**Light-following motor driver with a bench turntable**

**Who needs it**
- College labs that teach solar tracking. They run the sets themselves, and repair what students break.
- The set is a motor driver board that turns a small motor toward the light, and a little turntable that shows it working.

**What it must do**
- Follow a lamp carried round the bench, 90° to each side, at 30°/s or more.
- Settle within 20° of a lamp at the height of its sensors, without hunting. At 20° a panel loses only 6% of the light.
- Carry a 20 g card or small solar cell anywhere on the turntable.
- Stand at either end of its travel, powered, for a whole lesson without harm.
- Let students see, hear and probe each step from light to motion. No programming.
- Let the driver also work without the turntable, on the lab's own small panel, with sensing on the board.

**Supply and surroundings**
- 12 V DC from bare-ended bench leads, 2 W at most. Reversed leads must do no damage.
- Dry indoor bench, no sealing (IP 0).

**Size and mass**
- Storage tray, leads aside: turntable within an 80 mm circle and 95 mm high; driver within 85 × 45 × 25 mm.
- 100 g complete with leads, since class sets are carried between rooms.

**Repair**
- Chips and motor can be changed in the lab with ordinary bench tools.

**Volume and cost**
- 100 sets a year.
- Parts and labour at or under €30 a set.

**Who makes it**
- A small electronics workshop with a sheet cutter; one person assembles by hand.
- There is no money for moulds.
- The cutter cannot open slots narrower than 0.7 of the sheet's thickness.

The designer's answer:

## What the brief asks of the drive

The axis is vertical, so weight hardly loads it. On a bench 10° out of level, 20 g at the 30 mm rim needs 0.02 × 9.81 × sin 10° × 0.03 = 0.001 N m. Almost any gear motor can do that. The hard case is the opposite one: a stalled motor leaning on an end stop for an hour. I therefore choose the motor for how little harm it does when stalled.

Students must follow the signal, so each step should be a separate part that they can probe.

## Choices weighed

| Question | Option | Result |
|---|---|---|
| Reversing the motor | **Two relays** | They click, and a meter on the motor terminal shows the reversal |
| | Bridge chip | Saves the coil's 0.0714 A × 5 V / 0.8 = 0.45 W, but hides the step |
| | Controller and servo | Needs a program |
| Motor | **N20 gear motor, 380:1, 12 V winding fed with 5 V** | About 0.12 N m stalled; gears bear 0.25 |
| | The same on 12 V | 0.12 × 12/5 = 0.29 N m: overloads the gears |
| | 1000:1 on 5 V | 0.32 N m, and only 28°/s |
| | 25 mm gear motor, about 50 mm long | Raises the head to about 110 mm; the limit is 95 |
| Turntable | **3 mm plywood** | About 28 cm³, 19 g |
| | 3 mm aluminium | 75 g, which takes the set to about 139 g |
| | Moulded plastic | One €3,000 mould adds €30 to each of 100 sets |

## From shadow to relay

Two photoresistors stand 14 mm apart with a fin between them. At their height the fin reaches 29.3 mm ahead of their faces. Its shadow touches a cell when the lamp is atan(2.95/29.3) = 5.7° off, and covers it at atan(8.05/29.3) = 15.4°. That leaves a quiet zone of about 11° in the middle. A cell that lags by about 30 ms and a relay that releases in 10 ms let the head run on by 66 × 0.04 = 2.6° before it brakes, well inside that zone.

The cells lie in series, so three cores carry the signal. A dual amplifier compares their middle with a window. Four NOR gates let only one relay pull in. At rest both relays hold the motor's leads on ground, which brakes it.

## Motor and stops

At 5 V the motor's 30 rpm falls to 12.5 rpm, or 75°/s before friction; I estimate 66°/s with the head. At the rated 0.05 N m that becomes 66 × (1 − 0.05/0.12) = 39°/s. Stalled, it takes 0.2 × 5/12 = 0.083 A, or 0.4 W.

A finger on the fin runs in a curved slot of the deck and meets its flat ends 100° to each side. The force is 0.12/0.011 = 10.9 N. It presses on about 9 mm² of wood, so 1.2 MPa. Where the finger leaves its tab it sees 10.9 × 5.15/6 = 9 MPa in bending. Thin birch plywood bears about 60 MPa along its face grain but only 10 across it, so the fin's drawing must set the grain along the finger. The blow on arriving, with the rotor geared 380:1, is still to be worked out for finger and gears; if it is too hard, the slot's ends need pads. No limit switches are planned.

## Holding a small motor in wood

The motor hangs shaft upward under the deck, with its solder tags 4.5 mm above the bench. Two M1.6 screws at 0.04 N m pull about 125 N each. Bare heads, half over the slot that clears the screws, would put 125/2.9 = 43 MPa on the plywood. A 15 mm steel plate spreads this to 250/148 = 1.7 MPa; the gearbox face below gives 2.7 MPa. The screws enter the gearbox by only 1.0 mm, so a plywood collar round it backs them up against twisting.

A D-shaped hole in 3 mm plywood would see about 120/(3 × 1.12 × 0.75) = 48 MPa on half its flat at stall. A brass hub takes the shaft instead, and is glued into the disc over a much larger surface. Its neck stands on the steel plate and carries the head's weight. The bore's 0.05 mm play over 5.5 mm lets the rim dip by 0.3 mm, and the disc clears the legs by 0.8 mm. The shaft's own play in the gearbox adds to the dip and must be measured; if the disc rubs, the legs must be cut lower.

Three legs cannot rock. Their feet reach 35.5 mm from the axis, so the tipping line lies 17.75 mm out. The card's 20 g × 12.25 mm stands against 35 g × 17.75 mm.

## Pieces and processes

| Pieces | Material | Process | What it asks of the shape |
|---|---|---|---|
| Deck, 3 legs, motor cradle, disc, head base, back plate, fin | plywood, 3 mm | laser | Flat outlines; slots 3.25 mm wide for 3 mm tabs, with glue in the play; no opening narrower than 2.2 mm (the cutter's limit is 0.7 × 3 = 2.1) |
| Clamp plate | stainless steel 304, 1 mm | laser, tumbled | Plain holes |
| Hub | brass C360 | turned, then broached | Bore open at both ends |
| Board | FR4, 1.6 mm | etched and drilled; small parts placed by machine | All parts on one face |

The gear motor, relays, regulator, terminals, sockets, chips, header, plugs, photoresistors, standoffs and screws are bought.

## The driver board

The board is 75 × 40 mm. The relays lie side by side next to the motor terminal, the chips come next, and the sensor header sits at the far end. The amplifier and the gate chip sit in sockets, because students will damage them. A diode blocks a reversed supply, and a 0.5 A resettable fuse stands before it.

A switching module makes 5 V for coils and motor. A linear regulator is cheaper but wasteful: at a stop it would shed about (12 − 5) × 0.16 = 1.1 W into the board, and the set would take 0.2 × 12 = 2.4 W. At 80% efficiency the module sheds 0.16 × 5 × (1/0.8 − 1) = 0.2 W, and the set takes 0.16 × 5/0.8 + 0.04 × 12 = 1.5 W.

The pins of the supply terminal come before the fuse. If the board lay on them, a metal bench could short the supply and burn someone. Four 5 mm nylon standoffs therefore carry it, and its longest pins end 5 + 1.6 − 4 = 2.6 mm above the bench. The driver is then 5 + 1.6 + 15.5 = 22.1 mm high.

A second plug comes loose with each set. Its three links join the board's own cells to the contacts that the head's cells use; in the tray it sits in the header.

## Leads that follow the head

The travel is only 200°, so slack replaces a slip ring. A cable tie binds the sensor lead to a lug on the fin, so the tie takes a tug, not the solder joints. From there 120 mm arches free to the bench; the far stop needs 117 mm. The motor's wires stay on the stand.

## Assembly and repair

1. Hold the motor under the deck, lay on the plate, and drive the screws from above.
2. Slide the cradle up over the motor and glue it. Slide in the three legs and glue them.
3. Glue the base to the disc, then fit the fin from above, the back plate from behind and the hub from below. Fit the cells, solder their cores, and tie the lead.
4. Run the motor until its flat faces the rear. Lower the head onto the shaft with a drop of weak threadlocker.
5. Solder the header to the board, then the sockets, cells, terminals, regulator and relays, lowest first. Screw the standoffs under the board, and push in the chips. Clamp the motor wires and push in the sensor plug. If the head flees the lamp, swap the two motor wires.

To change the motor, warm the hub and pull the head off, undo the two screws, and draw the motor down through the cradle. Its wires are soldered.

## Check against the brief

| Target | Verdict |
|---|---|
| 90° to each side | Met: 100° |
| 30°/s | To be tested; 39°/s estimated at rated torque |
| Within 20°, no hunting | To be tested; full shadow at 15.4°. In full sun the cells must differ more before a relay pulls in |
| 20 g anywhere on the turntable | Met for torque and tipping; rubbing on the legs to be tested |
| Powered at a stop for a lesson | Gears met while standing, 0.12 against 0.25 N m by estimate, but the blow on arriving is open; motor heat, 0.4 W, and regulator heat, about 0.2 W, to be tested |
| See, hear and probe; no program | Met: relays click, the head turns, and chip legs, terminals and four test points take a probe |
| Driver without turntable | Missed as supplied: the board has two cells and a plug that links them in, but needs a shade between them. It must be added to every set before release; it must lift off for the tray, and its size and its seat over the header are to be worked out |
| 12 V, 2 W | Met by estimate: (0.16 − 0.083 + 0.043) × 5/0.8 + 0.04 × 12 = 1.2 W at rated torque; 1.5 W at a stop, and for a moment at each start |
| Reversed leads | Met by the diode |
| Dry bench, IP 0 | Met |
| Turntable 80 mm circle, 95 mm high | Met: 71 and 84 mm |
| Driver 85 × 45 × 25 mm | Met: 77 × 40 × 22.1 mm with its plug and standoffs |
| 100 g | Met by estimate: 83 g, which leaves 17 g for the shade and the loose plug |
| Repair | Met: chips pull out by hand, the motor as above |
| €30 | Not costed: parts and assembly time must be priced for 100 sets before release; laser-cut plywood, the bought gear motor and common relays serve it, the switching module does not |

Two trade-offs remain. The sensor lead has only 3 mm to spare at the far stop. The motor screws have only 1 mm of thread. The model below does not yet have the shade between the board's cells; the loose link plug is not drawn.

design.py (build123d, millimetres) builds the pieces and their assembly, and ends with product, the parts list, where each made piece names the folder of its shop programs. Its other words: bodies: what moves as one, the first standing still; joins: how the copies of a body hold; joints: a tree, each at 0 in the pose drawn; stops: copies that meet at the end of a range; cables: drawn only; order: each copy with the way it comes from, and how far; show: about six seconds of the product at work; in_place: wound, tied or threaded where it sits; yearly: how many are made in a year; spec: the ratings, loads, sizes and flows of such a product; drives: what moves each axis; tools: tool points with their payload. Part 1 of 2:

FILE: design.py
"""Solar tracker: a relay motor driver board, and the plywood turntable that it turns toward the light."""
import math

from build123d import *


# Plywood
PLY = 3
PLAY = 0.25  # of a tab in its slot, taken up by the glue
SLOT = PLY + PLAY
LEAD_IN = 0.5  # on the corners of tabs and at the mouths of slots

# Stand
LEG_ANGLES = (90, 210, 330)
FOOT_IN, FOOT_OUT = 30, 35.5  # from the axis
LEG_LEAN = 9
ARCH_Z, ARCH_R = 27, 16
LEG_TIP = 11  # inner end of the leg, from the axis
LEG_LIP = 14  # inner end of the lip that lies over the deck
HALVING = 20  # where the slots of leg and deck bottom on each other
DECK_Z = 31.5  # underside
DECK_TOP = DECK_Z + PLY
DECK_R, DECK_TIP = 30, 10  # reach and width of the three cut corners
CRADLE_D = 30
CRADLE_PLAY = 0.3  # round the gearbox, and before the tips of the legs

# N20 gear motor, hung shaft upward under the deck
MOTOR_W, MOTOR_H = 12, 10
GEARBOX_L, CAN_L = 9, 15
FRONT_PLATE, REAR_PLATE = 1.5, 1
POST_D, POST_INSET = 2, 1.1
BOSS_D, BOSS_H = 4, 0.8
BOSS_HOLE = BOSS_D + 0.2
SHAFT_D, SHAFT_FLAT, SHAFT_L = 3, 2.5, 10
SHAFT_IN = 4.5  # length inside the gearbox
TAG_X, TAG_W, TAG_L = 4, 1.8, 3
SCREW_SPOTS = [(-4.5, 0), (4.5, 0)]
# ISO 7045, with threadlocker at 0.04 N m. Through clamp plate and deck they enter the gearbox by 1, of the 1.5 that it allows
SCREW_D, SCREW_PITCH, SCREW_L = 1.6, 0.35, 5
SCREW_HEAD_D, SCREW_HEAD_H = 3.2, 1.3
SCREW_HOLE = 1.8
SCREW_SLOT_W = 2.2  # in the deck

# Steel clamp plate on the deck: it spreads the pull of both screws over the plywood, and the hub turns on it
CLAMP_PLATE_D, CLAMP_PLATE_T, CLAMP_PLATE_BORE = 15, 1, 3.5

# Brass hub, which slides from above onto the D shaft of the N20
HUB_D, HUB_CHAMFER = 12, 0.3
NECK_D, NECK_L = 5, 2.5  # reaches down between the screw heads
HUB_L = NECK_L + PLY
HUB_PLAY = 0.05
HUB_BORE, HUB_FLAT = SHAFT_D + HUB_PLAY, SHAFT_FLAT + HUB_PLAY  # broached
HUB_Z = DECK_TOP + CLAMP_PLATE_T

# Head; it looks toward its own -y
HEAD_ANGLE = 19
DISC_D = 60
DISC_Z = HUB_Z + NECK_L
DISC_GAP = 0.8  # over the legs
LEG_H = DISC_Z - DISC_GAP
BASE_Z = DISC_Z + PLY
BASE_TOP = BASE_Z + PLY
HEAD_W, HEAD_H = 30, 40  # the height is above the head base
BACK_CORNER_R, BASE_CORNER_R = 6, 5
BASE_NOSE_R = 29.5
BASE_HOLE = 4
BACK_Y = 12  # face of the back plate, behind the axis
BASE_TAB_X, BASE_TAB_W = 7, 6
FIN_L, FIN_RAKE, FIN_R = 40, 30, 10
FIN_TAB_Z, FIN_TAB_H = 21, 22  # tab in the back plate
FIN_KEY_Y, FIN_KEY_L, FIN_KEY_H = -15, 12, 5.5  # tab through the head base into the disc
NOTCH_FRONT, NOTCH_REAR, NOTCH_H = -3, 9, 6.5  # over the shaft's end
NOTCH_RAKE, NOTCH_R = 30, 2.5
CELL_X, CELL_Z = 7, 13
CELL_STANDOFF = 1.2
CELL_SLOT_X, CELL_SLOT_L, CELL_SLOT_R = 6.3, 6.5, 0.8
CELL_SLOT_W = 2.2
BEAD_L, BEAD_W, BEAD_H, BEAD_DEPTH = 7, 4.4, 1, 1.5  # hot-melt glue behind each cell

# End stops: a finger of the fin reaches through the disc into a curved slot of the deck
SWING = 100  # to each side
FINGER_R, FINGER_W = 11, 4  # its middle from the axis, and its width along the radius
FINGER_PLAY = 0.7  # to the walls of the slot, and over the cradle

# Strain relief: a lug of the fin rises behind the back plate, and a cable tie binds the sensor lead to its waist
LUG_Z, LUG_RISE = 19, 60  # where its centre line leaves the back plate, and its slope
LUG_L, LUG_W, LUG_WAIST, LUG_CORNER_R = 12, 5, 3.6, 1
TIE_AT = 8.5  # along the lug
TIE_W, TIE_T = 2.5, 1
TIE_HEAD_L, TIE_HEAD_W, TIE_HEAD_H = 5, 4.7, 3.6
TIE_BITE = 0.1  # into the insulation of the lead

CELL_D, CELL_FLAT, CELL_T = 5.1, 4.3, 2
CELL_PITCH, CELL_LEAD_D, CELL_LEAD_L = 3.4, 0.5, 8.5
CELL_LIFT = 5  # above the board
CELL_PINS = [(-CELL_PITCH / 2, 0), (CELL_PITCH / 2, 0)]
CELL_DRILL = 0.8
CORE_LAP, STRANDS_D = 2.4, 0.3  # the stripped end of a core is soldered along a head cell's leg
CORE_SLEEVE_D, CORE_SLEEVE_L = 1.5, 6  # over that joint

# Board; x runs from the motor terminal to the sensor header
BOARD_L, BOARD_W, BOARD_T = 75, 40, 1.6
BOARD_AT, BOARD_ANGLE = (34, -79.5), 28
MID = BOARD_W / 2
MOUNT_D = 2.2  # for M2
MOUNT_SPOTS = [(x, MID + side * 17.2) for x in (2.8, 64.2) for side in (-1, 1)]
STANDOFF_W, STANDOFF_H = 4, 5  # nylon hexagons, which keep the bare pins off a metal bench
BOARD_Z = STANDOFF_H
# ISO 7045. Through the board they enter the standoffs by 3.4
BOARD_SCREW_D, BOARD_SCREW_PITCH, BOARD_SCREW_L = 2, 0.4, 5
BOARD_SCREW_HEAD_D, BOARD_SCREW_HEAD_H = 4, 1.6
RELAY_X, RELAY_Y = 19.7, 10.2
CHIP_X = 54.2
BOARD_CELL_X, BOARD_CELL_Y = 70, 15.3
SPOT = {  # x, y and angle of the large parts
    "K1": (RELAY_X, MID + RELAY_Y, 180),
    "K2": (RELAY_X, MID - RELAY_Y, 180),
    "J1": (4.8, MID, -90),
    "J2": (36.1, 34, 180),
    "J3": (70.4, MID, 90),
    "U1": (CHIP_X, 11.2, 180),
    "U2": (CHIP_X, 31.3, 180),
    "U3": (34.6, 14, -90),
    "R11": (BOARD_CELL_X, MID - BOARD_CELL_Y, 0),
    "R12": (BOARD_CELL_X, MID + BOARD_CELL_Y, 0),
}
DIODE_X, SPARE_LAMP_X, LAMP_5_X, LAMP_12_X, BASE_RESISTOR_X, LADDER_X = 32.4, 41, 42, 44.2, 44.5, 63.5
OUTPUT_ROWS = (2.2, 4.4, 6.7, 9)
WINDOW_COLUMN = 1.05
SURFACE_SPOT = {  # the same of the small parts, which the machine places
    "Q1": (36.6, 26.2, 180), "Q2": (36.9, 6, 180),
    "D1": (DIODE_X, 24.6, 90), "D2": (DIODE_X, 4, 90),
    "D3": (LAMP_5_X, 16.6, 90), "R10": (LAMP_5_X, 12.5, 90),
    "D4": (LAMP_12_X, 34.6, -90), "R9": (LAMP_12_X, 31.1, 90),
    **{ref: (LADDER_X, y, 0) for ref, y in (("R1", 17), ("R3", 21), ("R4", 23), ("R2", 25))},
    **{ref: (BASE_RESISTOR_X, y, 0) for ref, y in zip(("TP2", "R5", "TP1", "R6"), OUTPUT_ROWS)},
    **{ref: (SPARE_LAMP_X, y, 0) for ref, y in zip(("TP4", "TP3"), OUTPUT_ROWS[::2])},
    "C1": (53.6, 23.2, 0), "C2": (39.5, 12.6, -90),
    **{ref: (x, MID, angle) for ref, x, angle in (("F1", 17.3, 0), ("D7", 23.6, 180), ("C3", 29.4, 90))},  # between the relays
    **{ref: (CHIP_X, y, 0) for ref, y in (("C4", 4.8), ("R13", 10.3), ("R16", 17.8))},  # in the long socket's window
    "R17": (CHIP_X + WINDOW_COLUMN, 15.1, 90),  # in the same window
    **{ref: (CHIP_X + side * WINDOW_COLUMN, y, 90)  # in the small socket's window
       for y, row in ((29.5, ("R14", "C5")), (33.1, ("R15", "R18"))) for side, ref in zip((-1, 1), row)},
}

# Relay, with the pin pattern of the SRD series: common, coil, open contact, closed contact, coil
RELAY_L, RELAY_W, RELAY_H = 19, 15.5, 15.5
RELAY_PINS = [(-8.5, 0), (-6.55, -6.05), (5.65, -6.05), (5.7, 6), (-6.55, 5.95)]
RELAY_DRILLS = [1.3, 1, 1.3, 1.3, 1]
RELAY_PIN_L = 3.8
RELAY_DIMPLES, DIMPLE_D = [(0, 0), (7.2, 5.3)], 2.4
LEAD_PLAY = 0.3  # of a pin in its plated hole

# Switching regulator, a module with the three pins of a 7805
REGULATOR_L, REGULATOR_W, REGULATOR_H = 11.7, 7.6, 10.2
REGULATOR_PINS = [(-2.54, 1.8), (0, 1.8), (2.54, 1.8)]
REGULATOR_PIN_L, REGULATOR_DRILL = 4, 1

# Screw terminal, 5 mm pitch; the wires enter from its -y
TERMINAL_PITCH, TERMINAL_H = 5, 10
TERMINAL_FRONT, TERMINAL_BACK, TERMINAL_TOP = 4, 3.6, 4.6
TERMINAL_SHOULDER = 6.4
TERMINAL_PINS = [(-TERMINAL_PITCH / 2, 0), (TERMINAL_PITCH / 2, 0)]
TERMINAL_PIN_L, TERMINAL_DRILL = 3.8, 1.3
CAGE_W, CAGE_L, CAGE_Z, CAGE_H, CAGE_WALL = 3.8, 4.8, 1, 4.8, 0.7
CLAMP_D, CLAMP_PITCH = 2.5, 0.45
CLAMP_HEAD_D, CLAMP_HEAD_Z, CLAMP_HEAD_H = 3.6, 7, 1.8

# Crimp pin and its shrunk sleeve
CRIMP_D, CRIMP_L = 1, 7.5
BARREL_D, BARREL_L = 1.9, 5
SLEEVE_D, SLEEVE_L, SLEEVE_NOSE = 2.3, 7.5, 1.5
SLEEVE_BULGE_D, SLEEVE_BULGE_L = 2.6, 1.8  # over the crimp
CRIMP_PAST, CRIMP_SKEW = 2, 6  # the tip lies so far past the screw, and so many degrees askew
CRIMP_Z = CAGE_Z + CAGE_WALL + CRIMP_D / 2

# Chips and sockets, JEDEC MS-001; the notch is at their +y
DIP_PITCH, DIP_ROWS, DIP_DRILL = 2.54, 7.62, 0.8
SOCKET_W, SOCKET_H, SOCKET_FLOOR = 10, 4.4, 1
SOCKET_WINDOW, SOCKET_RIB = 4.4, 1.2
CONTACT_W, CONTACT_H, CONTACT_TAIL = 1.6, 2.6, 3.2
CONTACT_GRIP = 0.04  # a spring contact is drawn this much tight on its pin
CHIP_W, CHIP_T, CHIP_DRAFT = 6.3, 3.3, 12
CHIP_Z = SOCKET_H + 0.3
CHIP_MID = CHIP_Z + CHIP_T / 2
CHIP_LENGTH = {8: 9.8, 14: 19.2}
CHIP_NOTCH_W, CHIP_NOTCH_DEPTH = 1.8, 0.6
CHIP_NOTCH_L = {8: 1.2, 14: 1.9}
CHIP_DIMPLES = {8: [(-1.7, 2.9, 0.9), (0, -2.8, 1.4)], 14: [(0, -7.6, 1.6)]}  # x, y and diameter of the pin 1 dot and the ejector marks
LEG_T, LEG_SHOULDER, LEG_PIN = 0.25, 1.3, 0.45

# Sensor header and plug, JST PH, six ways; the mouth is at their -y
PH_WAYS, PH_PITCH = 6, 2
PH_X = [(k - (PH_WAYS - 1) / 2) * PH_PITCH for k in range(PH_WAYS)]
PH_PIN, PH_Z = 0.5, 2.75
HEADER_W, HEADER_H, HEADER_FRONT, HEADER_BACK = 15.9, 5.5, -4.4, 1.6
HEADER_EAR, HEADER_TAIL = 1.6, 4.3
ANCHOR_Y, ANCHOR_L, ANCHOR_H, ANCHOR_T = -2.6, 2.4, 2, 0.15
MOUTH_W, MOUTH_H, MOUTH_DEPTH = 13.2, 4.1, 5.2
SLIT_X, SLIT_W, SLIT_L = 6, 0.5, 4
CORING_W, CORING_H, CORING_DEPTH = 1, 2, 0.5  # pockets in the rear face, between the pins
SIDE_GROOVE_H, SIDE_GROOVE_DEPTH = 1, 0.4
NICK_X, NICK_W = 5.2, 0.5  # in the front edge of the roof
PLUG_L, PLUG_PLAY = 6.85, 0.1
PLUG_FLANGE_W, PLUG_FLANGE_H, PLUG_FLANGE_T = 13.8, 4.5, 0.9
PLUG_EAR_W, PLUG_EAR_L = 0.9, 0.6  # grips at the ends of the flange
PLUG_NOTCH_W, PLUG_NOTCH_DEPTH = 1.6, 0.6  # in the flange, beside each grip
PLUG_NOSE = HEADER_FRONT + MOUTH_DEPTH
PLUG_REAR = PLUG_NOSE - PLUG_L
PLUG_CELL, PLUG_WALL, PLUG_CONTACT_L = 1.4, 0.6, 5.5
PLUG_X = {"brown": PH_X[5], "red": PH_X[4], "orange": PH_X[3]}

# Wires, as they lie on the bench
MOTOR_WIRE_D, CORE_D = 1.5, 0.8
GREEN_RUN = [(-5.5, -9.5, 3.5), (-10, -14.5, 3), (-18.5, -20, 2.5), (-25, -25.5, 1.5), (-29, -33.5, 1), (-30, -42, 1), (-25.5, -56, 1), (-17.5, -63, 1),
             (-5.5, -65.5, 1), (7.5, -61, 1), (12, -53.5, 1), (12, -44, 1), (9.5, -35, 1), (3, -29.5, 2.5), (-8.5, -29.5, 4), (-18, -33.5, 5.5),
             (-28, -43, 6), (-30.5, -53.5, 6), (-25, -64.5, 6), (-16.5, -70, 6.5), (-5.5, -72, 7.4), (6.5, -72, 8.4)]
BLUE_RUN = [(-0.5, -8, 2.5), (-10, -14.5, 1), (-18, -20, 1), (-23, -26, 1), (-26.5, -34, 1), (-27.5, -42.5, 1), (-25.5, -51, 1.5), (-21, -58.5, 2.5),
            (-13.5, -64.5, 2.5), (-5, -67, 2.5), (4, -67, 1.5), (12.5, -63.5, 1), (16.5, -56.5, 1), (15, -46, 1), (13.5, -36, 1), (8.5, -28, 1),
            (0, -24.5, 1), (-9.5, -25.5, 2), (-18, -30, 3), (-24, -36.5, 4), (-28, -47, 4), (-25, -59.5, 4), (-17.5, -66, 5.2), (-6.5, -68.5, 6.8),
            (5, -68.5, 8.2)]
# From the cable tie to the bench the sensor lead arches free for 120. Drawn taut round the back plate it would need 117 at the
# far stop and 102 at the near one, so the head lifts none of what lies on the bench
LEAD_LOOP = [(-10, 19, 75.5), (-17.5, 23, 77.5), (-26.5, 28, 74.5), (-42, 36, 61.5), (-56.5, 43.5, 43.5), (-67, 49, 24.5), (-70, 50.5, 13.5),
             (-68, 50, 3.5)]
LEAD_RUN = [(-62.5, 47.5, 2), (-57, 45, 2), (-49, 44, 2), (-25.5, 45, 2),
            (-3.5, 50.5, 2), (19, 51, 2), (32.5, 48.5, 2), (46.5, 47, 2), (58.5, 48, 2), (73, 49.5, 2), (82, 47.5, 2), (89.5, 38.5, 2), (95, 27, 2),
            (97, 16, 2), (92, 5, 2), (83, -6, 2), (72, -13, 2), (59, -15.5, 2), (47, -12.5, 2), (40, -3, 2), (37, 12, 2), (37.5, 25, 3), (42, 36, 4),
            (48.5, 45.5, 6), (56, 57, 6), (65.5, 64.5, 6), (77.5, 69.5, 6), (90.5, 67, 6), (103.5, 58, 6), (115.5, 46, 6), (123.5, 33, 6),
            (126.5, 19.5, 6), (124, 8.5, 6.4), (117, -2.5, 7.2), (107, -11.5, 8.3), (96, -21.5, 9.3)]
CORE_GATHER = (-3, 10, -15)  # from the cable tie: where the three cores meet
CORE_BIGHT = (5.5, -4)  # rearward and down: their slack between the soldered joints and that place
LEAD_TWIST = (20, 50, 80, 90)  # the flat lead stands on edge, and lies down over its last points

UP = (Align.CENTER, Align.CENTER, Align.MIN)
DOWN = (Align.CENTER, Align.CENTER, Align.MAX)
REARWARD = (Align.CENTER, Align.MIN, Align.MIN)


def tan(degrees):
    return math.tan(math.radians(degrees))


def corners(outline, *places):
    return [outline.vertices().sort_by_distance((*place, 0))[0] for place in places]


def dip_pins(ways):
    """Pin places in the order of their numbers."""
    left = [(-DIP_ROWS / 2, ((ways / 2 - 1) / 2 - k) * DIP_PITCH) for k in range(ways // 2)]
    return left + [(-x, -y) for x, y in left]


def spot(ref):
    x, y, angle = SPOT[ref]
    return Location((x, y, 0), (0, 0, angle))


THROUGH_PINS = {  # places and hole sizes of the leaded parts
    **{ref: list(zip(RELAY_PINS, RELAY_DRILLS)) for ref in ("K1", "K2")},
    **{ref: [(pin, TERMINAL_DRILL) for pin in TERMINAL_PINS] for ref in ("J1", "J2")},
    "U3": [(pin, REGULATOR_DRILL) for pin in REGULATOR_PINS],
    **{ref: [(pin, CELL_DRILL) for pin in CELL_PINS] for ref in ("R11", "R12")},
    **{ref: [(pin, DIP_DRILL) for pin in dip_pins(ways)] for ref, ways in (("U1", 14), ("U2", 8))},
}


# ---- Stand

def make_leg():
    """x runs out from the axis, y up from the bench."""
    knee = (FOOT_IN - ARCH_Z * tan(LEG_LEAN), ARCH_Z)
    with BuildPart() as leg:
        with BuildSketch() as outline:
            Polygon((FOOT_IN, 0), (FOOT_OUT, 0), (FOOT_OUT - LEG_H * tan(LEG_LEAN), LEG_H), (LEG_LIP, LEG_H),
                    (LEG_LIP, DECK_Z), (LEG_TIP, DECK_Z), (LEG_TIP, ARCH_Z), knee, align=None)
            fillet(corners(outline, knee), ARCH_R)
            with Locations((HALVING, DECK_Z)):  # takes the deck
                Rectangle(HALVING, SLOT, align=(Align.MAX, Align.MIN), mode=Mode.SUBTRACT)
            chamfer(corners(outline, (LEG_TIP, DECK_Z), (LEG_LIP, DECK_Z + SLOT)), LEAD_IN)
        extrude(amount=PLY)
    return leg.part


def make_deck():
    tips = [Vector(DECK_R, side * DECK_TIP / 2).rotate(Axis.Z, angle) for angle in LEG_ANGLES for side in (-1, 1)]
    track, ahead = FINGER_W + 2 * FINGER_PLAY, HEAD_ANGLE - 90
    with BuildSketch() as stop_slot:  # the finger meets its ends flat
        with BuildLine():
            CenterArc((0, 0), FINGER_R, ahead - SWING, 2 * SWING)
        trace(line_width=track)
        for side, align in ((-1, Align.MAX), (1, Align.MIN)):
            with PolarLocations(FINGER_R, 1, ahead + side * SWING):
                Rectangle(track, PLY / 2, align=(Align.CENTER, align))
    with BuildPart() as deck:
        with BuildSketch():
            Polygon(*tips, align=None)
            with PolarLocations(HALVING, len(LEG_ANGLES), LEG_ANGLES[0]):  # take the legs
                Rectangle(DECK_R, SLOT, align=(Align.MIN, Align.CENTER), mode=Mode.SUBTRACT)
            Circle(BOSS_HOLE / 2, mode=Mode.SUBTRACT)
            SlotCenterPoint((0, 0), SCREW_SPOTS[1], SCREW_SLOT_W, mode=Mode.SUBTRACT)  # N20 face: two M1.6, 9 apart
            add(stop_slot.sketch, mode=Mode.SUBTRACT)
        extrude(amount=PLY)
    return deck.part


def make_motor_cradle():  # a collar round the gearbox, which backs up its two screws against turning
    with BuildPart() as cradle:
        with BuildSketch():
            Circle(CRADLE_D / 2)
            Rectangle(MOTOR_W + CRADLE_PLAY, MOTOR_H + CRADLE_PLAY, mode=Mode.SUBTRACT)
            with PolarLocations(LEG_TIP - CRADLE_PLAY, len(LEG_ANGLES), LEG_ANGLES[0]):
                Rectangle(CRADLE_D, SLOT, align=(Align.MIN, Align.CENTER), mode=Mode.SUBTRACT)
        extrude(amount=PLY)
    return cradle.part


# ---- Drive

def make_gearbox():  # brass plates and posts of the N20
    post = (MOTOR_W / 2 - POST_INSET, POST_INSET - MOTOR_H / 2)
    with BuildPart() as gearbox:
        Box(MOTOR_W, MOTOR_H, FRONT_PLATE, align=DOWN)
        with Locations((0, 0, -GEARBOX_L)):
            Box(MOTOR_W, MOTOR_H, REAR_PLATE, align=UP)
        with Locations(post, (-post[0], -post[1])):
            Cylinder(POST_D / 2, GEARBOX_L, align=DOWN)
        with Locations((-1.8, -1.8, -GEARBOX_L)):
            Cylinder(2.9, 4, align=UP)  # the middle gears
        Cylinder(BOSS_D / 2, BOSS_H, align=UP)
        Cylinder(SHAFT_D / 2 + 0.03, 2 * FRONT_PLATE, mode=Mode.SUBTRACT)
        with Locations(*SCREW_SPOTS):
            Cylinder(SCREW_D / 2, FRONT_PLATE, align=DOWN, mode=Mode.SUBTRACT)
    return gearbox.part


def make_motor():
    with BuildPart() as motor:
        with BuildSketch(Plane.XY.offset(-GEARBOX_L)):
            Circle(MOTOR_W / 2)
            Rectangle(MOTOR_W, MOTOR_H, mode=Mode.INTERSECT)
        extrude(amount=-CAN_L)
        with Locations((0, 0, -GEARBOX_L - CAN_L)):
            Cylinder(2.5, 1, align=DOWN)  # rear bearing
            with GridLocations(2 * TAG_X, 0, 2, 1):
                Box(0.4, TAG_W, TAG_L, align=DOWN)  # solder tags
    return motor.part


def make_motor_shaft():
    with BuildPart() as shaft:
        with Locations((0, 0, -SHAFT_IN)):
            Cylinder(SHAFT_D / 2, SHAFT_IN + SHAFT_L, align=UP)
        chamfer(shaft.edges().sort_by(Axis.Z)[-1], 0.3)
        with Locations((0, SHAFT_FLAT - SHAFT_D / 2, BOSS_H + 0.2)):
            Box(SHAFT_D, SHAFT_D, SHAFT_L, align=REARWARD, mode=Mode.SUBTRACT)
        with BuildSketch(Plane.XY.offset(-SHAFT_IN)):  # the last gear
            Circle(3.3)
            with PolarLocations(3.5, 22):
                Rectangle(0.9, 0.5)
        extrude(amount=2.8)
    return shaft.part


def make_motor_screw():
    with BuildPart() as screw:
        Cylinder(SCREW_HEAD_D / 2, SCREW_HEAD_H, align=UP)
        fillet(screw.edges().sort_by(Axis.Z)[-1], 0.7)
        Cylinder(SCREW_D / 2, SCREW_L, align=DOWN)
        chamfer(screw.edges().sort_by(Axis.Z)[0], 0.2)
        with Locations((0, 0, SCREW_HEAD_H)), PolarLocations(0, 2, angular_range=180):  # cross recess
            Box(1.5, 0.35, 0.7, align=DOWN, mode=Mode.SUBTRACT)
    return screw.part


def make_clamp_plate():
    with BuildPart() as plate:
        with BuildSketch():
            Circle(CLAMP_PLATE_D / 2)
            Circle(CLAMP_PLATE_BORE / 2, mode=Mode.SUBTRACT)
            with Locations(*SCREW_SPOTS):
                Circle(SCREW_HOLE / 2, mode=Mode.SUBTRACT)
        extrude(amount=CLAMP_PLATE_T)
    return plate.part


# ---- Head

def make_hub():
    mouth = HUB_BORE / 2 + HUB_CHAMFER
    with BuildPart() as hub:
        with BuildSketch(Plane.XZ) as section:
            rims = [(NECK_D / 2, 0), (HUB_D / 2, NECK_L), (HUB_D / 2, HUB_L)]
            Polygon((0, mouth), (mouth, 0), rims[0], (NECK_D / 2, NECK_L), *rims[1:], (mouth, HUB_L), (0, HUB_L - mouth), align=None)
            chamfer(corners(section, *rims), HUB_CHAMFER)
        revolve(axis=Axis.Z)
        with BuildSketch():  # for the 3 mm D shaft of the N20
            Circle(HUB_BORE / 2)
            with Locations((0, HUB_FLAT - HUB_BORE / 2)):
                Rectangle(HUB_BORE, HUB_BORE, align=(Align.CENTER, Align.MIN), mode=Mode.SUBTRACT)
        extrude(amount=HUB_L, mode=Mode.SUBTRACT)
    return hub.part


def make_disc():
    with BuildPart() as disc:
        with BuildSketch():
            Circle(DISC_D / 2)
            Circle((HUB_D + PLAY) / 2, mode=Mode.SUBTRACT)  # the hub is set in it with epoxy
            with Locations((0, FIN_KEY_Y)):
                Rectangle(SLOT, FIN_KEY_L + PLAY, mode=Mode.SUBTRACT)
        extrude(amount=PLY)
    return disc.part


def make_head_base():
    with BuildPart() as base:
        with BuildSketch() as outline:
            Circle(BASE_NOSE_R)
            with Locations((0, BACK_Y)):
                Rectangle(HEAD_W, DISC_D, align=(Align.CENTER, Align.MAX), mode=Mode.INTERSECT)
            fillet([v for v in outline.vertices() if v.Y < 0 and abs(v.X) > HEAD_W / 4], BASE_CORNER_R)
            with Locations((0, BACK_Y + PLY / 2)), GridLocations(2 * BASE_TAB_X, 0, 2, 1):
                Rectangle(BASE_TAB_W, PLY)
            chamfer(outline.vertices().group_by(Axis.Y)[-1], LEAD_IN)
            Circle(BASE_HOLE / 2, mode=Mode.SUBTRACT)
            with Locations((0, FIN_KEY_Y)):
                Rectangle(SLOT, FIN_KEY_L + PLAY, mode=Mode.SUBTRACT)
        extrude(amount=PLY)
    return base.part


def make_back_plate():
    """y runs up from the head base; the plate stands behind it on the disc."""
    with BuildPart() as plate:
        with BuildSketch() as outline:
            with Locations((0, -PLY)):
                Rectangle(HEAD_W, HEAD_H + PLY, align=(Align.CENTER, Align.MIN))
            fillet(outline.vertices().group_by(Axis.Y)[-1], BACK_CORNER_R)
            with Locations((0, -PLY)), GridLocations(2 * BASE_TAB_X, 0, 2, 1):
                Rectangle(BASE_TAB_W + PLAY, SLOT, align=(Align.CENTER, Align.MIN), mode=Mode.SUBTRACT)
            with Locations((0, FIN_TAB_Z)):
                Rectangle(SLOT, FIN_TAB_H + 2 * PLAY, mode=Mode.SUBTRACT)
            with Locations((0, CELL_Z)), GridLocations(2 * CELL_SLOT_X, 0, 2, 1):  # for the cells' legs
                RectangleRounded(CELL_SLOT_L, CELL_SLOT_W, CELL_SLOT_R, mode=Mode.SUBTRACT)
        extrude(amount=PLY)
    return plate.part


def make_fin():
    """x runs rearward from the axis, y up from the head base."""
    tip = BACK_Y - FIN_L
    shoulder = (tip + HEAD_H * tan(FIN_RAKE), HEAD_H)
    with BuildSketch() as notch:
        Polygon((NOTCH_FRONT, 0), (NOTCH_REAR, 0), (NOTCH_REAR - NOTCH_H * tan(NOTCH_RAKE), NOTCH_H), (NOTCH_FRONT, NOTCH_H), align=None)
        fillet(notch.vertices().group_by(Axis.Y)[-1], NOTCH_R)
    with BuildSketch() as lug:
        with Locations((LUG_L, 0)):
            RectangleRounded(LUG_L + LUG_W, LUG_W, LUG_CORNER_R, align=(Align.MAX, Align.CENTER))
        with Locations((TIE_AT, 0)), GridLocations(0, LUG_WAIST + LUG_W, 1, 2):
            Rectangle(TIE_W + PLAY, LUG_W, mode=Mode.SUBTRACT)
    with BuildPart() as fin:
        with BuildSketch() as outline:
            Polygon((tip, 0), (BACK_Y, 0), (BACK_Y, HEAD_H), shoulder, align=None)
            fillet(corners(outline, shoulder), FIN_R)
            with Locations((BACK_Y + PLY / 2, FIN_TAB_Z)):
                Rectangle(PLY, FIN_TAB_H)
            with Locations((FIN_KEY_Y, -FIN_KEY_H / 2)):
                Rectangle(FIN_KEY_L, FIN_KEY_H)
            with Locations((-FINGER_R, 0)):
                Rectangle(FINGER_W, BASE_TOP - DECK_Z - FINGER_PLAY, align=(Align.CENTER, Align.MAX))
            key_corner = corners(outline, (FIN_KEY_Y - FIN_KEY_L / 2, -FIN_KEY_H))
            chamfer([*outline.vertices().group_by(Axis.X)[-1], *outline.vertices().group_by(Axis.Y)[0], *key_corner], LEAD_IN)
            with Locations(Location((BACK_Y + PLY, LUG_Z), LUG_RISE)):
                add(lug.sketch)
            add(notch.sketch, mode=Mode.SUBTRACT)
        extrude(amount=PLY)
    return fin.part


def make_photoresistor():
    with BuildPart() as cell:
        with BuildSketch():
            Circle(CELL_D / 2)
            Rectangle(CELL_D, CELL_FLAT, mode=Mode.INTERSECT)
        extrude(amount=CELL_T)
        fillet(cell.edges().group_by(Axis.Z)[-1], 0.2)
        with Locations(*CELL_PINS):
            Hole(CELL_LEAD_D / 2)
    return cell.part


def make_photoresistor_leg():
    with BuildPart() as wire:
        with Locations((0, 0, -CELL_LEAD_L)):
            Cylinder(CELL_LEAD_D / 2, CELL_LEAD_L + CELL_T + 0.1, align=UP)
    return wire.part


def make_glue_bead():
    """Sets round a cell's legs, in their slot and on the rear of the back plate, which is z = 0."""
    with BuildPart() as bead:
        with BuildSketch():
            SlotOverall(BEAD_L, BEAD_W)
        extrude(amount=-BEAD_H)
        fillet(bead.edges().group_by(Axis.Z)[0], 0.8 * BEAD_H)
        with BuildSketch():
            RectangleRounded(CELL_SLOT_L - 2 * (CELL_X - CELL_SLOT_X), CELL_SLOT_W, CELL_SLOT_R)
        extrude(amount=BEAD_DEPTH)
        with Locations(*CELL_PINS):
            Hole(CELL_LEAD_D / 2)
    return bead.part


def make_core_sleeve():
    """The tip of the cell's leg is at z = 0; the core leaves toward -z."""
    with BuildPart() as sleeve:
        with Locations((0, 0, CORE_LAP)):
            Cylinder(CORE_SLEEVE_D / 2, CORE_SLEEVE_L, align=DOWN)
        Hole(CELL_LEAD_D / 2)
        Cylinder(CORE_D / 2, CORE_SLEEVE_L, align=DOWN, mode=Mode.SUBTRACT)
        with Locations((0, CELL_LEAD_D / 2)):  # the strands, bedded in solder along the leg
            Cylinder(STRANDS_D / 2, CORE_LAP - STRANDS_D, align=UP, mode=Mode.SUBTRACT)
    return sleeve.part


def make_cable_tie():
    """Drawn tight round the lug, which runs along z, and the flat lead on its -x side; the tail is cut flush."""
    lead = CORE_D - TIE_BITE
    with BuildPart() as tie:
        with BuildSketch():
            with Locations((-lead / 2, 0)):
                RectangleRounded(PLY + lead + 2 * TIE_T, LUG_WAIST + 2 * TIE_T, TIE_T)
                Rectangle(PLY + lead, LUG_WAIST, mode=Mode.SUBTRACT)
        extrude(amount=TIE_W / 2, both=True)
        with BuildSketch(Plane.YZ.offset(PLY / 2)):
            RectangleRounded(TIE_HEAD_L, TIE_HEAD_W, TIE_T)
        extrude(amount=TIE_HEAD_H)
    return tie.part


# ---- Board and its large parts; each stands on z = 0, the board's upper face

def make_board():
    with BuildPart() as board:
        with BuildSketch():
            Rectangle(BOARD_L, BOARD_W, align=(Align.MIN, Align.MIN))
            with Locations(*MOUNT_SPOTS):
                Circle(MOUNT_D / 2, mode=Mode.SUBTRACT)
            for ref, pins in THROUGH_PINS.items():
                for pin, drill in pins:
                    with Locations(spot(ref) * Pos(*pin)):
                        Circle(drill / 2, mode=Mode.SUBTRACT)
        extrude(amount=BOARD_T)
    return board.part


def make_standoff():
    """Hangs from z = 0, the board's lower face."""
    with BuildPart() as standoff:
        with BuildSketch():
            RegularPolygon(STANDOFF_W / 2, 6, major_radius=False)
            Circle(BOARD_SCREW_D / 2, mode=Mode.SUBTRACT)
        extrude(amount=-STANDOFF_H)
    return standoff.part


def make_board_screw():
    with BuildPart() as screw:
        Cylinder(BOARD_SCREW_HEAD_D / 2, BOARD_SCREW_HEAD_H, align=UP)
        fillet(screw.edges().sort_by(Axis.Z)[-1], 0.8)
        Cylinder(BOARD_SCREW_D / 2, BOARD_SCREW_L, align=DOWN)
        chamfer(screw.edges().sort_by(Axis.Z)[0], 0.2)
        with Locations((0, 0, BOARD_SCREW_HEAD_H)), PolarLocations(0, 2, angular_range=180):  # cross recess
            Box(1.9, 0.4, 0.9, align=DOWN, mode=Mode.SUBTRACT)
    return screw.part


def make_relay():
    with BuildPart() as relay:
        Box(RELAY_L, RELAY_W, RELAY_H, align=UP)
        fillet(relay.edges().filter_by(Axis.Z) + relay.edges().group_by(Axis.Z)[-1], 0.25)
        with Locations((0, 0, RELAY_H)), Locations(*RELAY_DIMPLES):
            Cylinder(DIMPLE_D / 2, 0.3, align=DOWN, mode=Mode.SUBTRACT)
    return relay.part


def make_relay_pins():
    with BuildPart() as pins:
        for pin, drill in zip(RELAY_PINS, RELAY_DRILLS):
            with Locations(pin):
                Cylinder((drill - LEAD_PLAY) / 2, RELAY_PIN_L, align=DOWN)
    return pins.part


def make_regulator():
    with BuildPart() as regulator:
        Box(REGULATOR_L, REGULATOR_W, REGULATOR_H, align=UP)
    return regulator.part


def make_regulator_pins():
    with BuildPart() as pins:
        with Locations(*REGULATOR_PINS):
            Cylinder((REGULATOR_DRILL - LEAD_PLAY) / 2, REGULATOR_PIN_L, align=DOWN)
    return pins.part


def make_terminal():
    with BuildPart() as housing:
        with BuildSketch(Plane.YZ):
            Polygon((-TERMINAL_FRONT, 0), (TERMINAL_BACK, 0), (TERMINAL_BACK, TERMINAL_SHOULDER), (TERMINAL_TOP / 2, TERMINAL_H),
                    (-TERMINAL_TOP / 2, TERMINAL_H), (-TERMINAL_FRONT, TERMINAL_SHOULDER), align=None)
        extrude(amount=TERMINAL_PITCH, both=True)
        with Locations(*TERMINAL_PINS):
            with Locations((0, -TERMINAL_FRONT, CAGE_Z)):  # room for the cage, open to the wire
                Box(CAGE_W, TERMINAL_FRONT + CAGE_L / 2, CAGE_H, align=REARWARD, mode=Mode.SUBTRACT)
            with Locations((0, 0, CAGE_Z)):
                Cylinder(CAGE_W / 2 - 0.05, TERMINAL_H, align=UP, mode=Mode.SUBTRACT)
            Hole((TERMINAL_DRILL - LEAD_PLAY) / 2)
        with Locations((0, 0, TERMINAL_H)):  # groove between the poles
            Box(0.7, TERMINAL_TOP - 0.4, 1.5, align=DOWN, mode=Mode.SUBTRACT)
    return housing.part


def make_terminal_cages():
    with BuildPart() as cages:
        with Locations((0, 0, CAGE_Z)), Locations(*TERMINAL_PINS):
            Box(CAGE_W, CAGE_L, CAGE_H, align=UP)
            Cylinder((TERMINAL_DRILL - LEAD_PLAY) / 2, CAGE_Z + TERMINAL_PIN_L, align=DOWN)
            with Locations((0, 0, CAGE_WALL)):
                Box(CAGE_W - 2 * CAGE_WALL, CAGE_L, CAGE_H - 3 * CAGE_WALL, align=UP, mode=Mode.SUBTRACT)
                Cylinder(CLAMP_D / 2, CAGE_H, align=UP, mode=Mode.SUBTRACT)
    return cages.part


def make_terminal_screws():
    with BuildPart() as screws:
        with Locations((0, 0, CLAMP_HEAD_Z)), Locations(*TERMINAL_PINS):
            Cylinder(CLAMP_HEAD_D / 2, CLAMP_HEAD_H, align=UP)
            Cylinder(CLAMP_D / 2, CLAMP_HEAD_Z - CRIMP_Z - CRIMP_D / 2, align=DOWN)
        fillet(screws.edges().group_by(Axis.Z)[-1], 0.5)
        with Locations((0, 0, CLAMP_HEAD_Z + CLAMP_HEAD_H)), Locations(*TERMINAL_PINS):  # slot and cross recess
            Box(CLAMP_HEAD_D, 0.6, 0.9, rotation=(0, 0, 45), align=DOWN, mode=Mode.SUBTRACT)
            Box(0.6, 2.2, 0.9, rotation=(0, 0, 45), align=DOWN, mode=Mode.SUBTRACT)
    return screws.part


def make_crimp_pin():
    """The tip is at z = 0, the wire enters at the top."""
    with BuildPart() as pin:
        Cylinder(CRIMP_D / 2, CRIMP_L + SLEEVE_NOSE, align=UP)
        chamfer(pin.edges().sort_by(Axis.Z)[0], 0.3)
        with Locations((0, 0, CRIMP_L + SLEEVE_NOSE)):
            Cylinder(BARREL_D / 2, BARREL_L, align=UP)
            with Locations((0, 0, BARREL_L)):
                Cylinder(MOTOR_WIRE_D / 2, BARREL_L / 2, align=DOWN, mode=Mode.SUBTRACT)
    return pin.part


def make_sleeve():
    neck, end = CRIMP_L + SLEEVE_NOSE, CRIMP_L + SLEEVE_L
    with BuildPart() as sleeve:
        with BuildSketch(Plane.XZ) as section:
            Polygon((CRIMP_D / 2, CRIMP_L), (MOTOR_WIRE_D / 2, CRIMP_L), (SLEEVE_BULGE_D / 2, neck), (SLEEVE_D / 2, neck + SLEEVE_BULGE_L),
                    (SLEEVE_D / 2, end), (BARREL_D / 2, end), (BARREL_D / 2, neck), (CRIMP_D / 2, neck), align=None)
            fillet(corners(section, (SLEEVE_BULGE_D / 2, neck)), SLEEVE_BULGE_L)
        revolve(axis=Axis.Z)
    return sleeve.part


def dip_socket(ways):
    length = ways / 2 * DIP_PITCH
    with BuildPart() as socket:
        Box(SOCKET_W, length, SOCKET_H, align=UP)
        Box(SOCKET_WINDOW, length - 2 * SOCKET_RIB, SOCKET_H, align=UP, mode=Mode.SUBTRACT)
        with Locations((0, 0, SOCKET_H)):
            Box(SOCKET_WINDOW, length, SOCKET_FLOOR, align=DOWN, mode=Mode.SUBTRACT)
        with Locations((0, length / 2 + 0.4)):  # notch
            Hole(1)
        with Locations((0, 0, SOCKET_FLOOR)), Locations(*dip_pins(ways)):
            Box(CONTACT_W, CONTACT_W, SOCKET_H, align=UP, mode=Mode.SUBTRACT)
            Hole((DIP_DRILL - LEAD_PLAY) / 2)
    return socket.part


def dip_contacts(ways):
    with BuildPart() as contacts:
        with Locations((0, 0, SOCKET_FLOOR)), Locations(*dip_pins(ways)):
            Box(CONTACT_W, CONTACT_W, CONTACT_H, align=UP)
            Cylinder((DIP_DRILL - LEAD_PLAY) / 2, SOCKET_FLOOR + CONTACT_TAIL, align=DOWN)
            with Locations((0, 0, 0.5)):  # grips the chip's leg
                Box(LEG_T - CONTACT_GRIP, LEG_PIN - CONTACT_GRIP, CONTACT_H, align=UP, mode=Mode.SUBTRACT)
    return contacts.part


def dip_body(ways):
    length = CHIP_LENGTH[ways]
    with BuildPart() as body:
        with BuildSketch(Plane.XY.offset(CHIP_MID)):
            Rectangle(CHIP_W, length)
        extrude(amount=CHIP_T / 2, both=True, taper=CHIP_DRAFT)
        with Locations((0, 0, CHIP_Z + CHIP_T)):
            with Locations((0, length / 2 - CHIP_NOTCH_L[ways] + CHIP_NOTCH_W / 2)):  # notch at pin 1
                Cylinder(CHIP_NOTCH_W / 2, CHIP_NOTCH_DEPTH, align=DOWN, mode=Mode.SUBTRACT)
                Box(CHIP_NOTCH_W, CHIP_NOTCH_L[ways], CHIP_NOTCH_DEPTH, align=(Align.CENTER, Align.MIN, Align.MAX), mode=Mode.SUBTRACT)
            for x, y, d in CHIP_DIMPLES[ways]:
                with Locations((x, y)):
                    Cylinder(d / 2, 0.15, align=DOWN, mode=Mode.SUBTRACT)
    return body.part


def dip_legs(ways):
    outer, top = (DIP_ROWS + LEG_T) / 2, CHIP_MID + LEG_T / 2
    with BuildPart() as legs:
        for x, y in dip_pins(ways):
            side = math.copysign(1, x)
            with BuildSketch(Plane.XZ.offset(-y)):
                Polygon(*[(side * u, v) for u, v in [(CHIP_W / 2, top), (outer - LEG_T, top), (outer, top - LEG_T), (outer, CHIP_Z - LEG_T),
                        (outer - LEG_T, CHIP_Z - LEG_T), (outer - LEG_T, top - LEG_T), (CHIP_W / 2, top - LEG_T)]], align=None)
            extrude(amount=LEG_SHOULDER / 2, both=True)
        with Locations((0, 0, CHIP_Z)), Locations(*dip_pins(ways)):
            Box(LEG_T, LEG_PIN, 3, align=DOWN)
    return legs.part


def make_small_socket():
    return dip_socket(8)


def make_small_socket_contacts():
    return dip_contacts(8)


def make_amplifier():
    return dip_body(8)


def make_amplifier_legs():
    return dip_legs(8)


def make_long_socket():
    return dip_socket(14)


def make_long_socket_contacts():
    return dip_contacts(14)


def make_gate_chip():
    return dip_body(14)


def make_gate_chip_legs():
    return dip_legs(14)


def make_header():
    with BuildPart() as header:
        with Locations((0, HEADER_FRONT)):
            Box(HEADER_W, HEADER_BACK - HEADER_FRONT, HEADER_H, align=REARWARD)
        with Locations((0, HEADER_BACK)), GridLocations(HEADER_W - 0.8, 0, 2, 1):  # ears beside the tails
            Box(0.8, HEADER_EAR, HEADER_H / 2, align=REARWARD)
        with Locations((0, HEADER_FRONT, PH_Z - MOUTH_H / 2)):
            Box(MOUTH_W, MOUTH_DEPTH, MOUTH_H, align=REARWARD, mode=Mode.SUBTRACT)
        with Locations((0, HEADER_FRONT, PH_Z + MOUTH_H / 2)), GridLocations(HEADER_W - 1.5, 0, 2, 1):  # the roof's corners are cut back
            Box(1.5, 0.7, HEADER_H, align=REARWARD, mode=Mode.SUBTRACT)
        with Locations((0, HEADER_BACK - SLIT_L, PH_Z + MOUTH_H / 2)), GridLocations(2 * SLIT_X, 0, 2, 1):
            Box(SLIT_W, SLIT_L, HEADER_H, align=REARWARD, mode=Mode.SUBTRACT)
        with Locations((0, HEADER_FRONT, PH_Z + MOUTH_H / 2)), GridLocations(2 * NICK_X, 0, 2, 1):
            Box(NICK_W, NICK_W, HEADER_H, align=REARWARD, mode=Mode.SUBTRACT)
        with Locations((0, HEADER_BACK - CORING_DEPTH, HEADER_H / 2)), GridLocations(PH_PITCH, 0, PH_WAYS - 1, 1):
            Box(CORING_W, CORING_DEPTH, CORING_H, align=REARWARD, mode=Mode.SUBTRACT)
        with Locations((0, HEADER_FRONT, HEADER_H / 2)), GridLocations(HEADER_W - SIDE_GROOVE_DEPTH, 0, 2, 1):
            Box(SIDE_GROOVE_DEPTH, HEADER_BACK - HEADER_FRONT, SIDE_GROOVE_H, align=REARWARD, mode=Mode.SUBTRACT)
        with Locations((0, 0, PH_Z)), GridLocations(PH_PITCH, 0, PH_WAYS, 1):
            Box(PH_PIN, 2 * HEADER_BACK, PH_PIN, mode=Mode.SUBTRACT)
    return header.part


def make_header_pins():
    tip, knee, low, high = PLUG_NOSE - 3.4, HEADER_BACK + PH_PIN, PH_Z - PH_PIN / 2, PH_Z + PH_PIN / 2
    with BuildPart() as pins:
        for x in PH_X:
            with BuildSketch(Plane.YZ.offset(x)):
                Polygon((tip, low), (HEADER_BACK, low), (HEADER_BACK, 0), (HEADER_TAIL, 0), (HEADER_TAIL, PH_PIN),
                        (knee, PH_PIN), (knee, high), (tip, high), align=None)
            extrude(amount=PH_PIN / 2, both=True)
        with Locations((0, ANCHOR_Y)), GridLocations(HEADER_W + ANCHOR_T, 0, 2, 1):  # soldered anchors take the plug's pull
            Box(ANCHOR_T, ANCHOR_L, ANCHOR_H, align=UP)
    return pins.part


def make_plug():
    with BuildPart() as plug:
        with BuildSketch(Plane.XZ.offset(-PLUG_NOSE)), Locations((0, PH_Z)):
            Rectangle(MOUTH_W - PLUG_PLAY, MOUTH_H - PLUG_PLAY)
        extrude(amount=PLUG_L)
        chamfer(plug.edges().group_by(Axis.Y)[-1], 0.3)
        with Locations((0, PLUG_REAR, PH_Z - PLUG_FLANGE_H / 2)):
            Box(PLUG_FLANGE_W, PLUG_FLANGE_T, PLUG_FLANGE_H, align=REARWARD)
            with GridLocations(PLUG_FLANGE_W - PLUG_EAR_W, 0, 2, 1):
                Box(PLUG_EAR_W, PLUG_EAR_L, PLUG_FLANGE_H, align=(Align.CENTER, Align.MAX, Align.MIN))
            with Locations((0, 0, PLUG_FLANGE_H - PLUG_NOTCH_DEPTH)), GridLocations(PLUG_FLANGE_W - 2 * PLUG_EAR_W - PLUG_NOTCH_W, 0, 2, 1):
                Box(PLUG_NOTCH_W, PLUG_FLANGE_T, PLUG_NOTCH_DEPTH, align=REARWARD, mode=Mode.SUBTRACT)
        with Locations((0, PLUG_REAR, PH_Z)), GridLocations(PH_PITCH, 0, PH_WAYS, 1):
            Box(PLUG_CELL, PLUG_L - PLUG_WALL, PLUG_CELL, align=(Align.CENTER, Align.MIN, Align.CENTER), mode=Mode.SUBTRACT)
            Box(PH_PIN + 0.2, PLUG_L, PH_PIN + 0.2, align=(Align.CENTER, Align.MIN, Align.CENTER), mode=Mode.SUBTRACT)
    return plug.part


def make_plug_contacts():
    with BuildPart() as contacts:
        with BuildSketch(Plane.XZ.offset(PLUG_WALL - PLUG_NOSE)) as section, Locations(*[(x, PH_Z) for x in PLUG_X.values()]):
            Rectangle(PLUG_CELL, PLUG_CELL)
            Rectangle(PH_PIN - CONTACT_GRIP, PH_PIN - CONTACT_GRIP, mode=Mode.SUBTRACT)
        extrude(section.sketch, amount=PLUG_CONTACT_L)
    return contacts.part


# ---- Places

HEAD = Rot(0, 0, HEAD_ANGLE)
UPRIGHT = Rot(90, 0, 0)
MOTOR = Pos(0, 0, DECK_Z)
BOARD = Location((*BOARD_AT, BOARD_Z), (0, 0, BOARD_ANGLE))
ON = {ref: BOARD * Pos(0, 0, BOARD_T) * spot(ref) for ref in SPOT}
HEAD_CELLS = [HEAD * Pos(side * CELL_X, BACK_Y - CELL_STANDOFF, BASE_TOP + CELL_Z) * UPRIGHT for side in (-1, 1)]
CELLS = HEAD_CELLS + [ON[ref] * Pos(0, 0, CELL_LIFT) for ref in ("R11", "R12")]
CORE_STARTS = {colour: HEAD_CELLS[cell] * Pos(*CELL_PINS[leg], -CELL_LEAD_L) for colour, cell, leg in (("brown", 0, 0), ("red", 1, 1), ("orange", 1, 0))}
TIE = HEAD * Pos(0, BACK_Y + PLY, BASE_TOP + LUG_Z) * Rot(LUG_RISE - 90, 0, 0) * Pos(0, 0, TIE_AT)
CRIMPS = [ON["J1"] * Pos(*pin, CRIMP_Z) * Rot(0, 0, CRIMP_SKEW) * Pos(0, CRIMP_PAST, 0) * UPRIGHT for pin in TERMINAL_PINS]


def point(place, *xyz):
    return (place * Pos(*xyz)).position


def heading(place, *xyz):
    return point(place, *xyz) - place.position


def tangents(points):
    return [(points[min(k + 1, len(points) - 1)] - points[max(k - 1, 0)]).normalized() for k in range(len(points))]


def cable(d, colour, points, first, last, on_head=0):
    """A wire through points, which leaves and arrives in the given ways; so many of its first points turn with the head."""
    ways = [Vector(first).normalized(), *tangents(points)[1:-1], Vector(last).normalized()]
    through = [["head" if k < on_head else "stand", list(p), list(way)] for k, (p, way) in enumerate(zip(points, ways))]
    return {"d": d, "finish": f"{colour} plastic", "through": through}


def motor_wire(colour, side, run, crimp):
    tag = point(MOTOR, side * TAG_X, -TAG_W / 2, -GEARBOX_L - CAN_L - TAG_L + 1)
    ends = [point(crimp, 0, 0, CRIMP_L + SLEEVE_L), point(crimp, 0, 0, CRIMP_L + SLEEVE_NOSE + BARREL_L / 2)]
    points = [tag, *map(Vector, run), *ends]
    wire = cable(MOTOR_WIRE_D, colour, points, points[1] - tag, heading(crimp, 0, 0, -1))
    wire["through"][-2][2] = wire["through"][-1][2]
    return wire


def sensor_core(name, colour, layer):
    """One core of the flat lead: from a leg of a head cell, slack to the cable tie, and on to its contact in the plug."""
    tied = [point(TIE, (TIE_BITE - PLY) / 2 - CORE_D / 2, 0, side * TIE_W / 2) for side in (-1, 1)]
    middle = tied + [Vector(p) for p in LEAD_LOOP + LEAD_RUN]
    twists = [0] * (len(middle) - len(LEAD_TWIST)) + list(LEAD_TWIST)
    run = []
    for p, way, twist in zip(middle, tangents(middle), twists):
        across = (Vector(0, 0, 1) - way * way.Z).normalized().rotate(Axis((0, 0, 0), way), twist)
        run.append(p + across * layer * CORE_D)
    layered = heading(TIE, 0, -layer * CORE_D, 0)
    run[:len(tied)] = [p + layered for p in tied]
    sleeved = [point(CORE_STARTS[name], 0, 0, z) for z in (0, CORE_LAP - CORE_SLEEVE_L)]
    gather = point(TIE, *CORE_GATHER) + layered
    bight = (sleeved[1] + gather) / 2 + heading(HEAD, 0, *CORE_BIGHT)
    end = point(ON["J3"], PLUG_X[name], PLUG_NOSE - PLUG_WALL - PLUG_CONTACT_L, PH_Z)
    slack = [*sleeved, bight, gather]
    on_head = len(slack) + len(tied)
    core = cable(CORE_D, colour, [*slack, *run, end], sleeved[1] - sleeved[0], heading(ON["J3"], 0, 1, 0), on_head)
    core["through"][1][2] = core["through"][0][2]
    core["through"][len(slack)][2] = list(heading(TIE, 0, 0, 1))
    del core["through"][on_head:on_head + len(LEAD_LOOP)]  # the loop is fast to neither body
    return core


def sensor_link():
    """Joins the inner legs of the two head cells, behind the back plate."""
    ends = [point(cell, -side * (CELL_PITCH + CELL_LEAD_D) / 2, 0, CORE_LAP + CORE_D / 2 - CELL_LEAD_L) for cell, side in zip(HEAD_CELLS, (-1, 1))]
    return cable(CORE_D, "#b8663a", ends, ends[1] - ends[0], ends[1] - ends[0], 2)

if __name__ == "__main__":
    leg, motor_screw, sleeve, crimp_pin = make_leg(), make_motor_screw(), make_sleeve(), make_crimp_pin()
    cell, cell_leg, relay, relay_pins = make_photoresistor(), make_photoresistor_leg(), make_relay(), make_relay_pins()
    terminal, cages, clamp_screws = make_terminal(), make_terminal_cages(), make_terminal_screws()
    glue_bead, core_sleeve = make_glue_bead(), make_core_sleeve()
    standoff, board_screw = make_standoff(), make_board_screw()
    assembly = Compound(children=[
        Pos(0, 0, DECK_Z) * make_deck(),  # Deck-1
        *[Rot(0, 0, angle) * Pos(0, PLY / 2, 0) * UPRIGHT * leg for angle in LEG_ANGLES],  # Leg
        Pos(0, 0, DECK_Z - PLY) * make_motor_cradle(),  # Motor cradle-1
        MOTOR * make_gearbox(),  # Gearbox-1
        MOTOR * make_motor(),  # Motor-1
        MOTOR * HEAD * make_motor_shaft(),  # Motor shaft-1
        Pos(0, 0, DECK_TOP) * make_clamp_plate(),  # Clamp plate-1
        *[Pos(*at, DECK_TOP + CLAMP_PLATE_T) * motor_screw for at in SCREW_SPOTS],  # Motor screw
        HEAD * Pos(0, 0, HUB_Z) * make_hub(),  # Hub-1
        HEAD * Pos(0, 0, DISC_Z) * make_disc(),  # Disc-1
        HEAD * Pos(0, 0, BASE_Z) * make_head_base(),  # Head base-1
        HEAD * Pos(0, BACK_Y + PLY, BASE_TOP) * UPRIGHT * make_back_plate(),  # Back plate-1
        HEAD * Pos(-PLY / 2, 0, BASE_TOP) * Location(Plane.YZ) * make_fin(),  # Fin-1
        *[place * cell for place in CELLS],  # Photoresistor
        *[place * Pos(*pin) * cell_leg for place in CELLS for pin in CELL_PINS],  # Photoresistor leg
        *[place * Pos(0, 0, -CELL_STANDOFF - PLY) * glue_bead for place in HEAD_CELLS],  # Glue bead
        *[place * core_sleeve for place in CORE_STARTS.values()],  # Core sleeve
        TIE * make_cable_tie(),  # Cable tie-1
        BOARD * make_board(),  # Board-1
        *[BOARD * Pos(*at, 0) * standoff for at in MOUNT_SPOTS],  # Standoff
        *[BOARD * Pos(*at, BOARD_T) * board_screw for at in MOUNT_SPOTS],  # Board screw
        *[ON[ref] * relay for ref in ("K1", "K2")],  # Relay
        *[ON[ref] * relay_pins for ref in ("K1", "K2")],  # Relay pins
        ON["U3"] * make_regulator(),  # Regulator-1
        ON["U3"] * make_regulator_pins(),  # Regulator pins-1
        *[ON[ref] * terminal for ref in ("J1", "J2")],  # Terminal
        *[ON[ref] * cages for ref in ("J1", "J2")],  # Terminal cages
        *[ON[ref] * clamp_screws for ref in ("J1", "J2")],  # Terminal screws
        ON["U1"] * make_long_socket(),  # Long socket-1
        ON["U1"] * make_long_socket_contacts(),  # Long socket contacts-1
        ON["U1"] * make_gate_chip(),  # Gate chip-1
        ON["U1"] * make_gate_chip_legs(),  # Gate chip legs-1
        ON["U2"] * make_small_socket(),  # Small socket-1
        ON["U2"] * make_small_socket_contacts(),  # Small socket contacts-1
        ON["U2"] * make_amplifier(),  # Amplifier-1
        ON["U2"] * make_amplifier_legs(),  # Amplifier legs-1
        ON["J3"] * make_header(),  # Header-1
        ON["J3"] * make_header_pins(),  # Header pins-1
        ON["J3"] * make_plug(),  # Plug-1
        ON["J3"] * make_plug_contacts(),  # Plug contacts-1
        *[place * crimp_pin for place in CRIMPS],  # Crimp pin
        CRIMPS[0] * sleeve,  # Black sleeve-1
        CRIMPS[1] * sleeve,  # Red sleeve-1
    ])

GEAR_MOTOR = "micro metal gear motor N20, 380:1, 12 V, 30 rpm, 0.2 A stalled"  # a slower gearing would overload its teeth at the stops
CELL = "photoresistor GL5539, 5 mm"  # picked in pairs that match within 5%
RELAY = "relay SRD-05VDC-SL-C, coil 5 V 70 ohm, contacts 10 A"
REGULATOR = "switching regulator module Traco TSR 1-2450, 5 V, 1 A"
TERMINAL = "terminal block KF301, 2 poles, pcb 5.00 mm, 300 V, 10 A"
HEADER = "header JST S6B-PH-SM4-TB, 2 A"
PLUG = "plug JST PHR-6 with crimp contacts, 2 A"
OUTWARD = [list(Vector(1, 0).rotate(Axis.Z, angle)) for angle in LEG_ANGLES]
CORE_SLEEVES = {"Core sleeve-1": "Photoresistor leg-1", "Core sleeve-2": "Photoresistor leg-4", "Core sleeve-3": "Photoresistor leg-3"}
ABOVE, BELOW, BEHIND = [0, 0, 1], [0, 0, -1], heading(HEAD, 0, 1, 0)


def plywood(folder):
    return {"folder": folder, "material": "plywood", "finish": "plywood"}


def bought(name, material, finish, grams, **more):
    return {"bought": name, "material": material, "finish": finish, "grams": grams, **more}


def threads(male, d, pitch, places, z0, z1):
    return [{"male": male, "d": d, "pitch": pitch, "from": [*at, z0], "to": [*at, z1]} for at in places]


def cell_parts(k):
    return [f"Photoresistor-{k}", f"Photoresistor leg-{2 * k - 1}", f"Photoresistor leg-{2 * k}"]


def put(way, travel, *copies):
    return {"put": list(copies), "from": list(way), "travel": travel}


product = {
    "name": "Solar tracker motor driver with turntable",
    "yearly": 100,
    "pieces": {
        "Deck": plywood("deck"),
        "Leg": plywood("leg"),
        "Motor cradle": plywood("motor_cradle"),
        "Clamp plate": {"folder": "clamp_plate", "material": "stainless steel 304", "finish": "stainless steel"},
        "Hub": {"folder": "hub", "material": "brass C360", "finish": "brass"},
        "Disc": plywood("disc"),
        "Head base": plywood("head_base"),
        "Back plate": plywood("back_plate"),
        "Fin": plywood("fin"),
        "Board": {"folder": "board", "material": "FR4", "finish": "#2e3868 plastic"},
        "Gearbox": bought(GEAR_MOTOR, "brass", "brass", 3, threads=threads(False, SCREW_D, SCREW_PITCH, SCREW_SPOTS, 0, -FRONT_PLATE)),
        "Motor": bought(GEAR_MOTOR, "steel", "zinc steel", 5.5),
        "Motor shaft": bought(GEAR_MOTOR, "steel", "steel", 1.5),
        "Motor screw": {"bought": "ISO7045 M1.6x5"},
        "Standoff": bought("nylon standoff M2 x 5, hexagon 4 wide, threaded through", "pa66", "natural white nylon", 0.06,
                           threads=threads(False, BOARD_SCREW_D, BOARD_SCREW_PITCH, [(0, 0)], 0, -STANDOFF_H)),
        "Board screw": {"bought": "ISO7045 M2x5"},
        "Photoresistor": bought(CELL, "ceramic", "#a07868 plastic", 0.15),
        "Photoresistor leg": bought(CELL, "copper, tinned", "tin", 0.015),
        "Glue bead": bought("hot-melt glue", "EVA", "#e6e0cc plastic", 0.04),
        "Core sleeve": bought("heat-shrink sleeve 1 mm, black", "polyolefin", "black plastic", 0.005),
        "Cable tie": bought("nylon cable tie, 2.5 wide, drawn round a flat lug", "pa66", "natural white nylon", 0.15),
        "Relay": bought(RELAY, "PBT", "#36557a plastic", 9),
        "Relay pins": bought(RELAY, "copper, tinned", "tin", 0.1),
        "Regulator": bought(REGULATOR, "epoxy", "black plastic", 1.8),
        "Regulator pins": bought(REGULATOR, "copper, tinned", "tin", 0.04),
        "Terminal": bought(TERMINAL, "pa66", "#3c5c9e plastic", 0.52),
        "Terminal cages": bought(TERMINAL, "brass, tinned", "tin", 0.84,
                                 threads=threads(False, CLAMP_D, CLAMP_PITCH, TERMINAL_PINS, CAGE_Z + CAGE_H - 2 * CAGE_WALL, CAGE_Z + CAGE_H)),
        "Terminal screws": bought(TERMINAL, "steel", "zinc steel", 0.4,
                                  threads=threads(True, CLAMP_D, CLAMP_PITCH, TERMINAL_PINS, CRIMP_Z + CRIMP_D / 2, CLAMP_HEAD_Z)),
        "Long socket": bought("IC socket DIP-14", "PBT", "black plastic", 0.5),
        "Long socket contacts": bought("IC socket DIP-14", "phosphor bronze, tinned", "tin", 0.3),
        "Gate chip": bought("quad NOR gate CD4001BE, DIP-14", "epoxy", "#333336 plastic", 0.8),
        "Gate chip legs": bought("quad NOR gate CD4001BE, DIP-14", "copper, tinned", "tin", 0.15),
        "Small socket": bought("IC socket DIP-8", "PBT", "black plastic", 0.3),
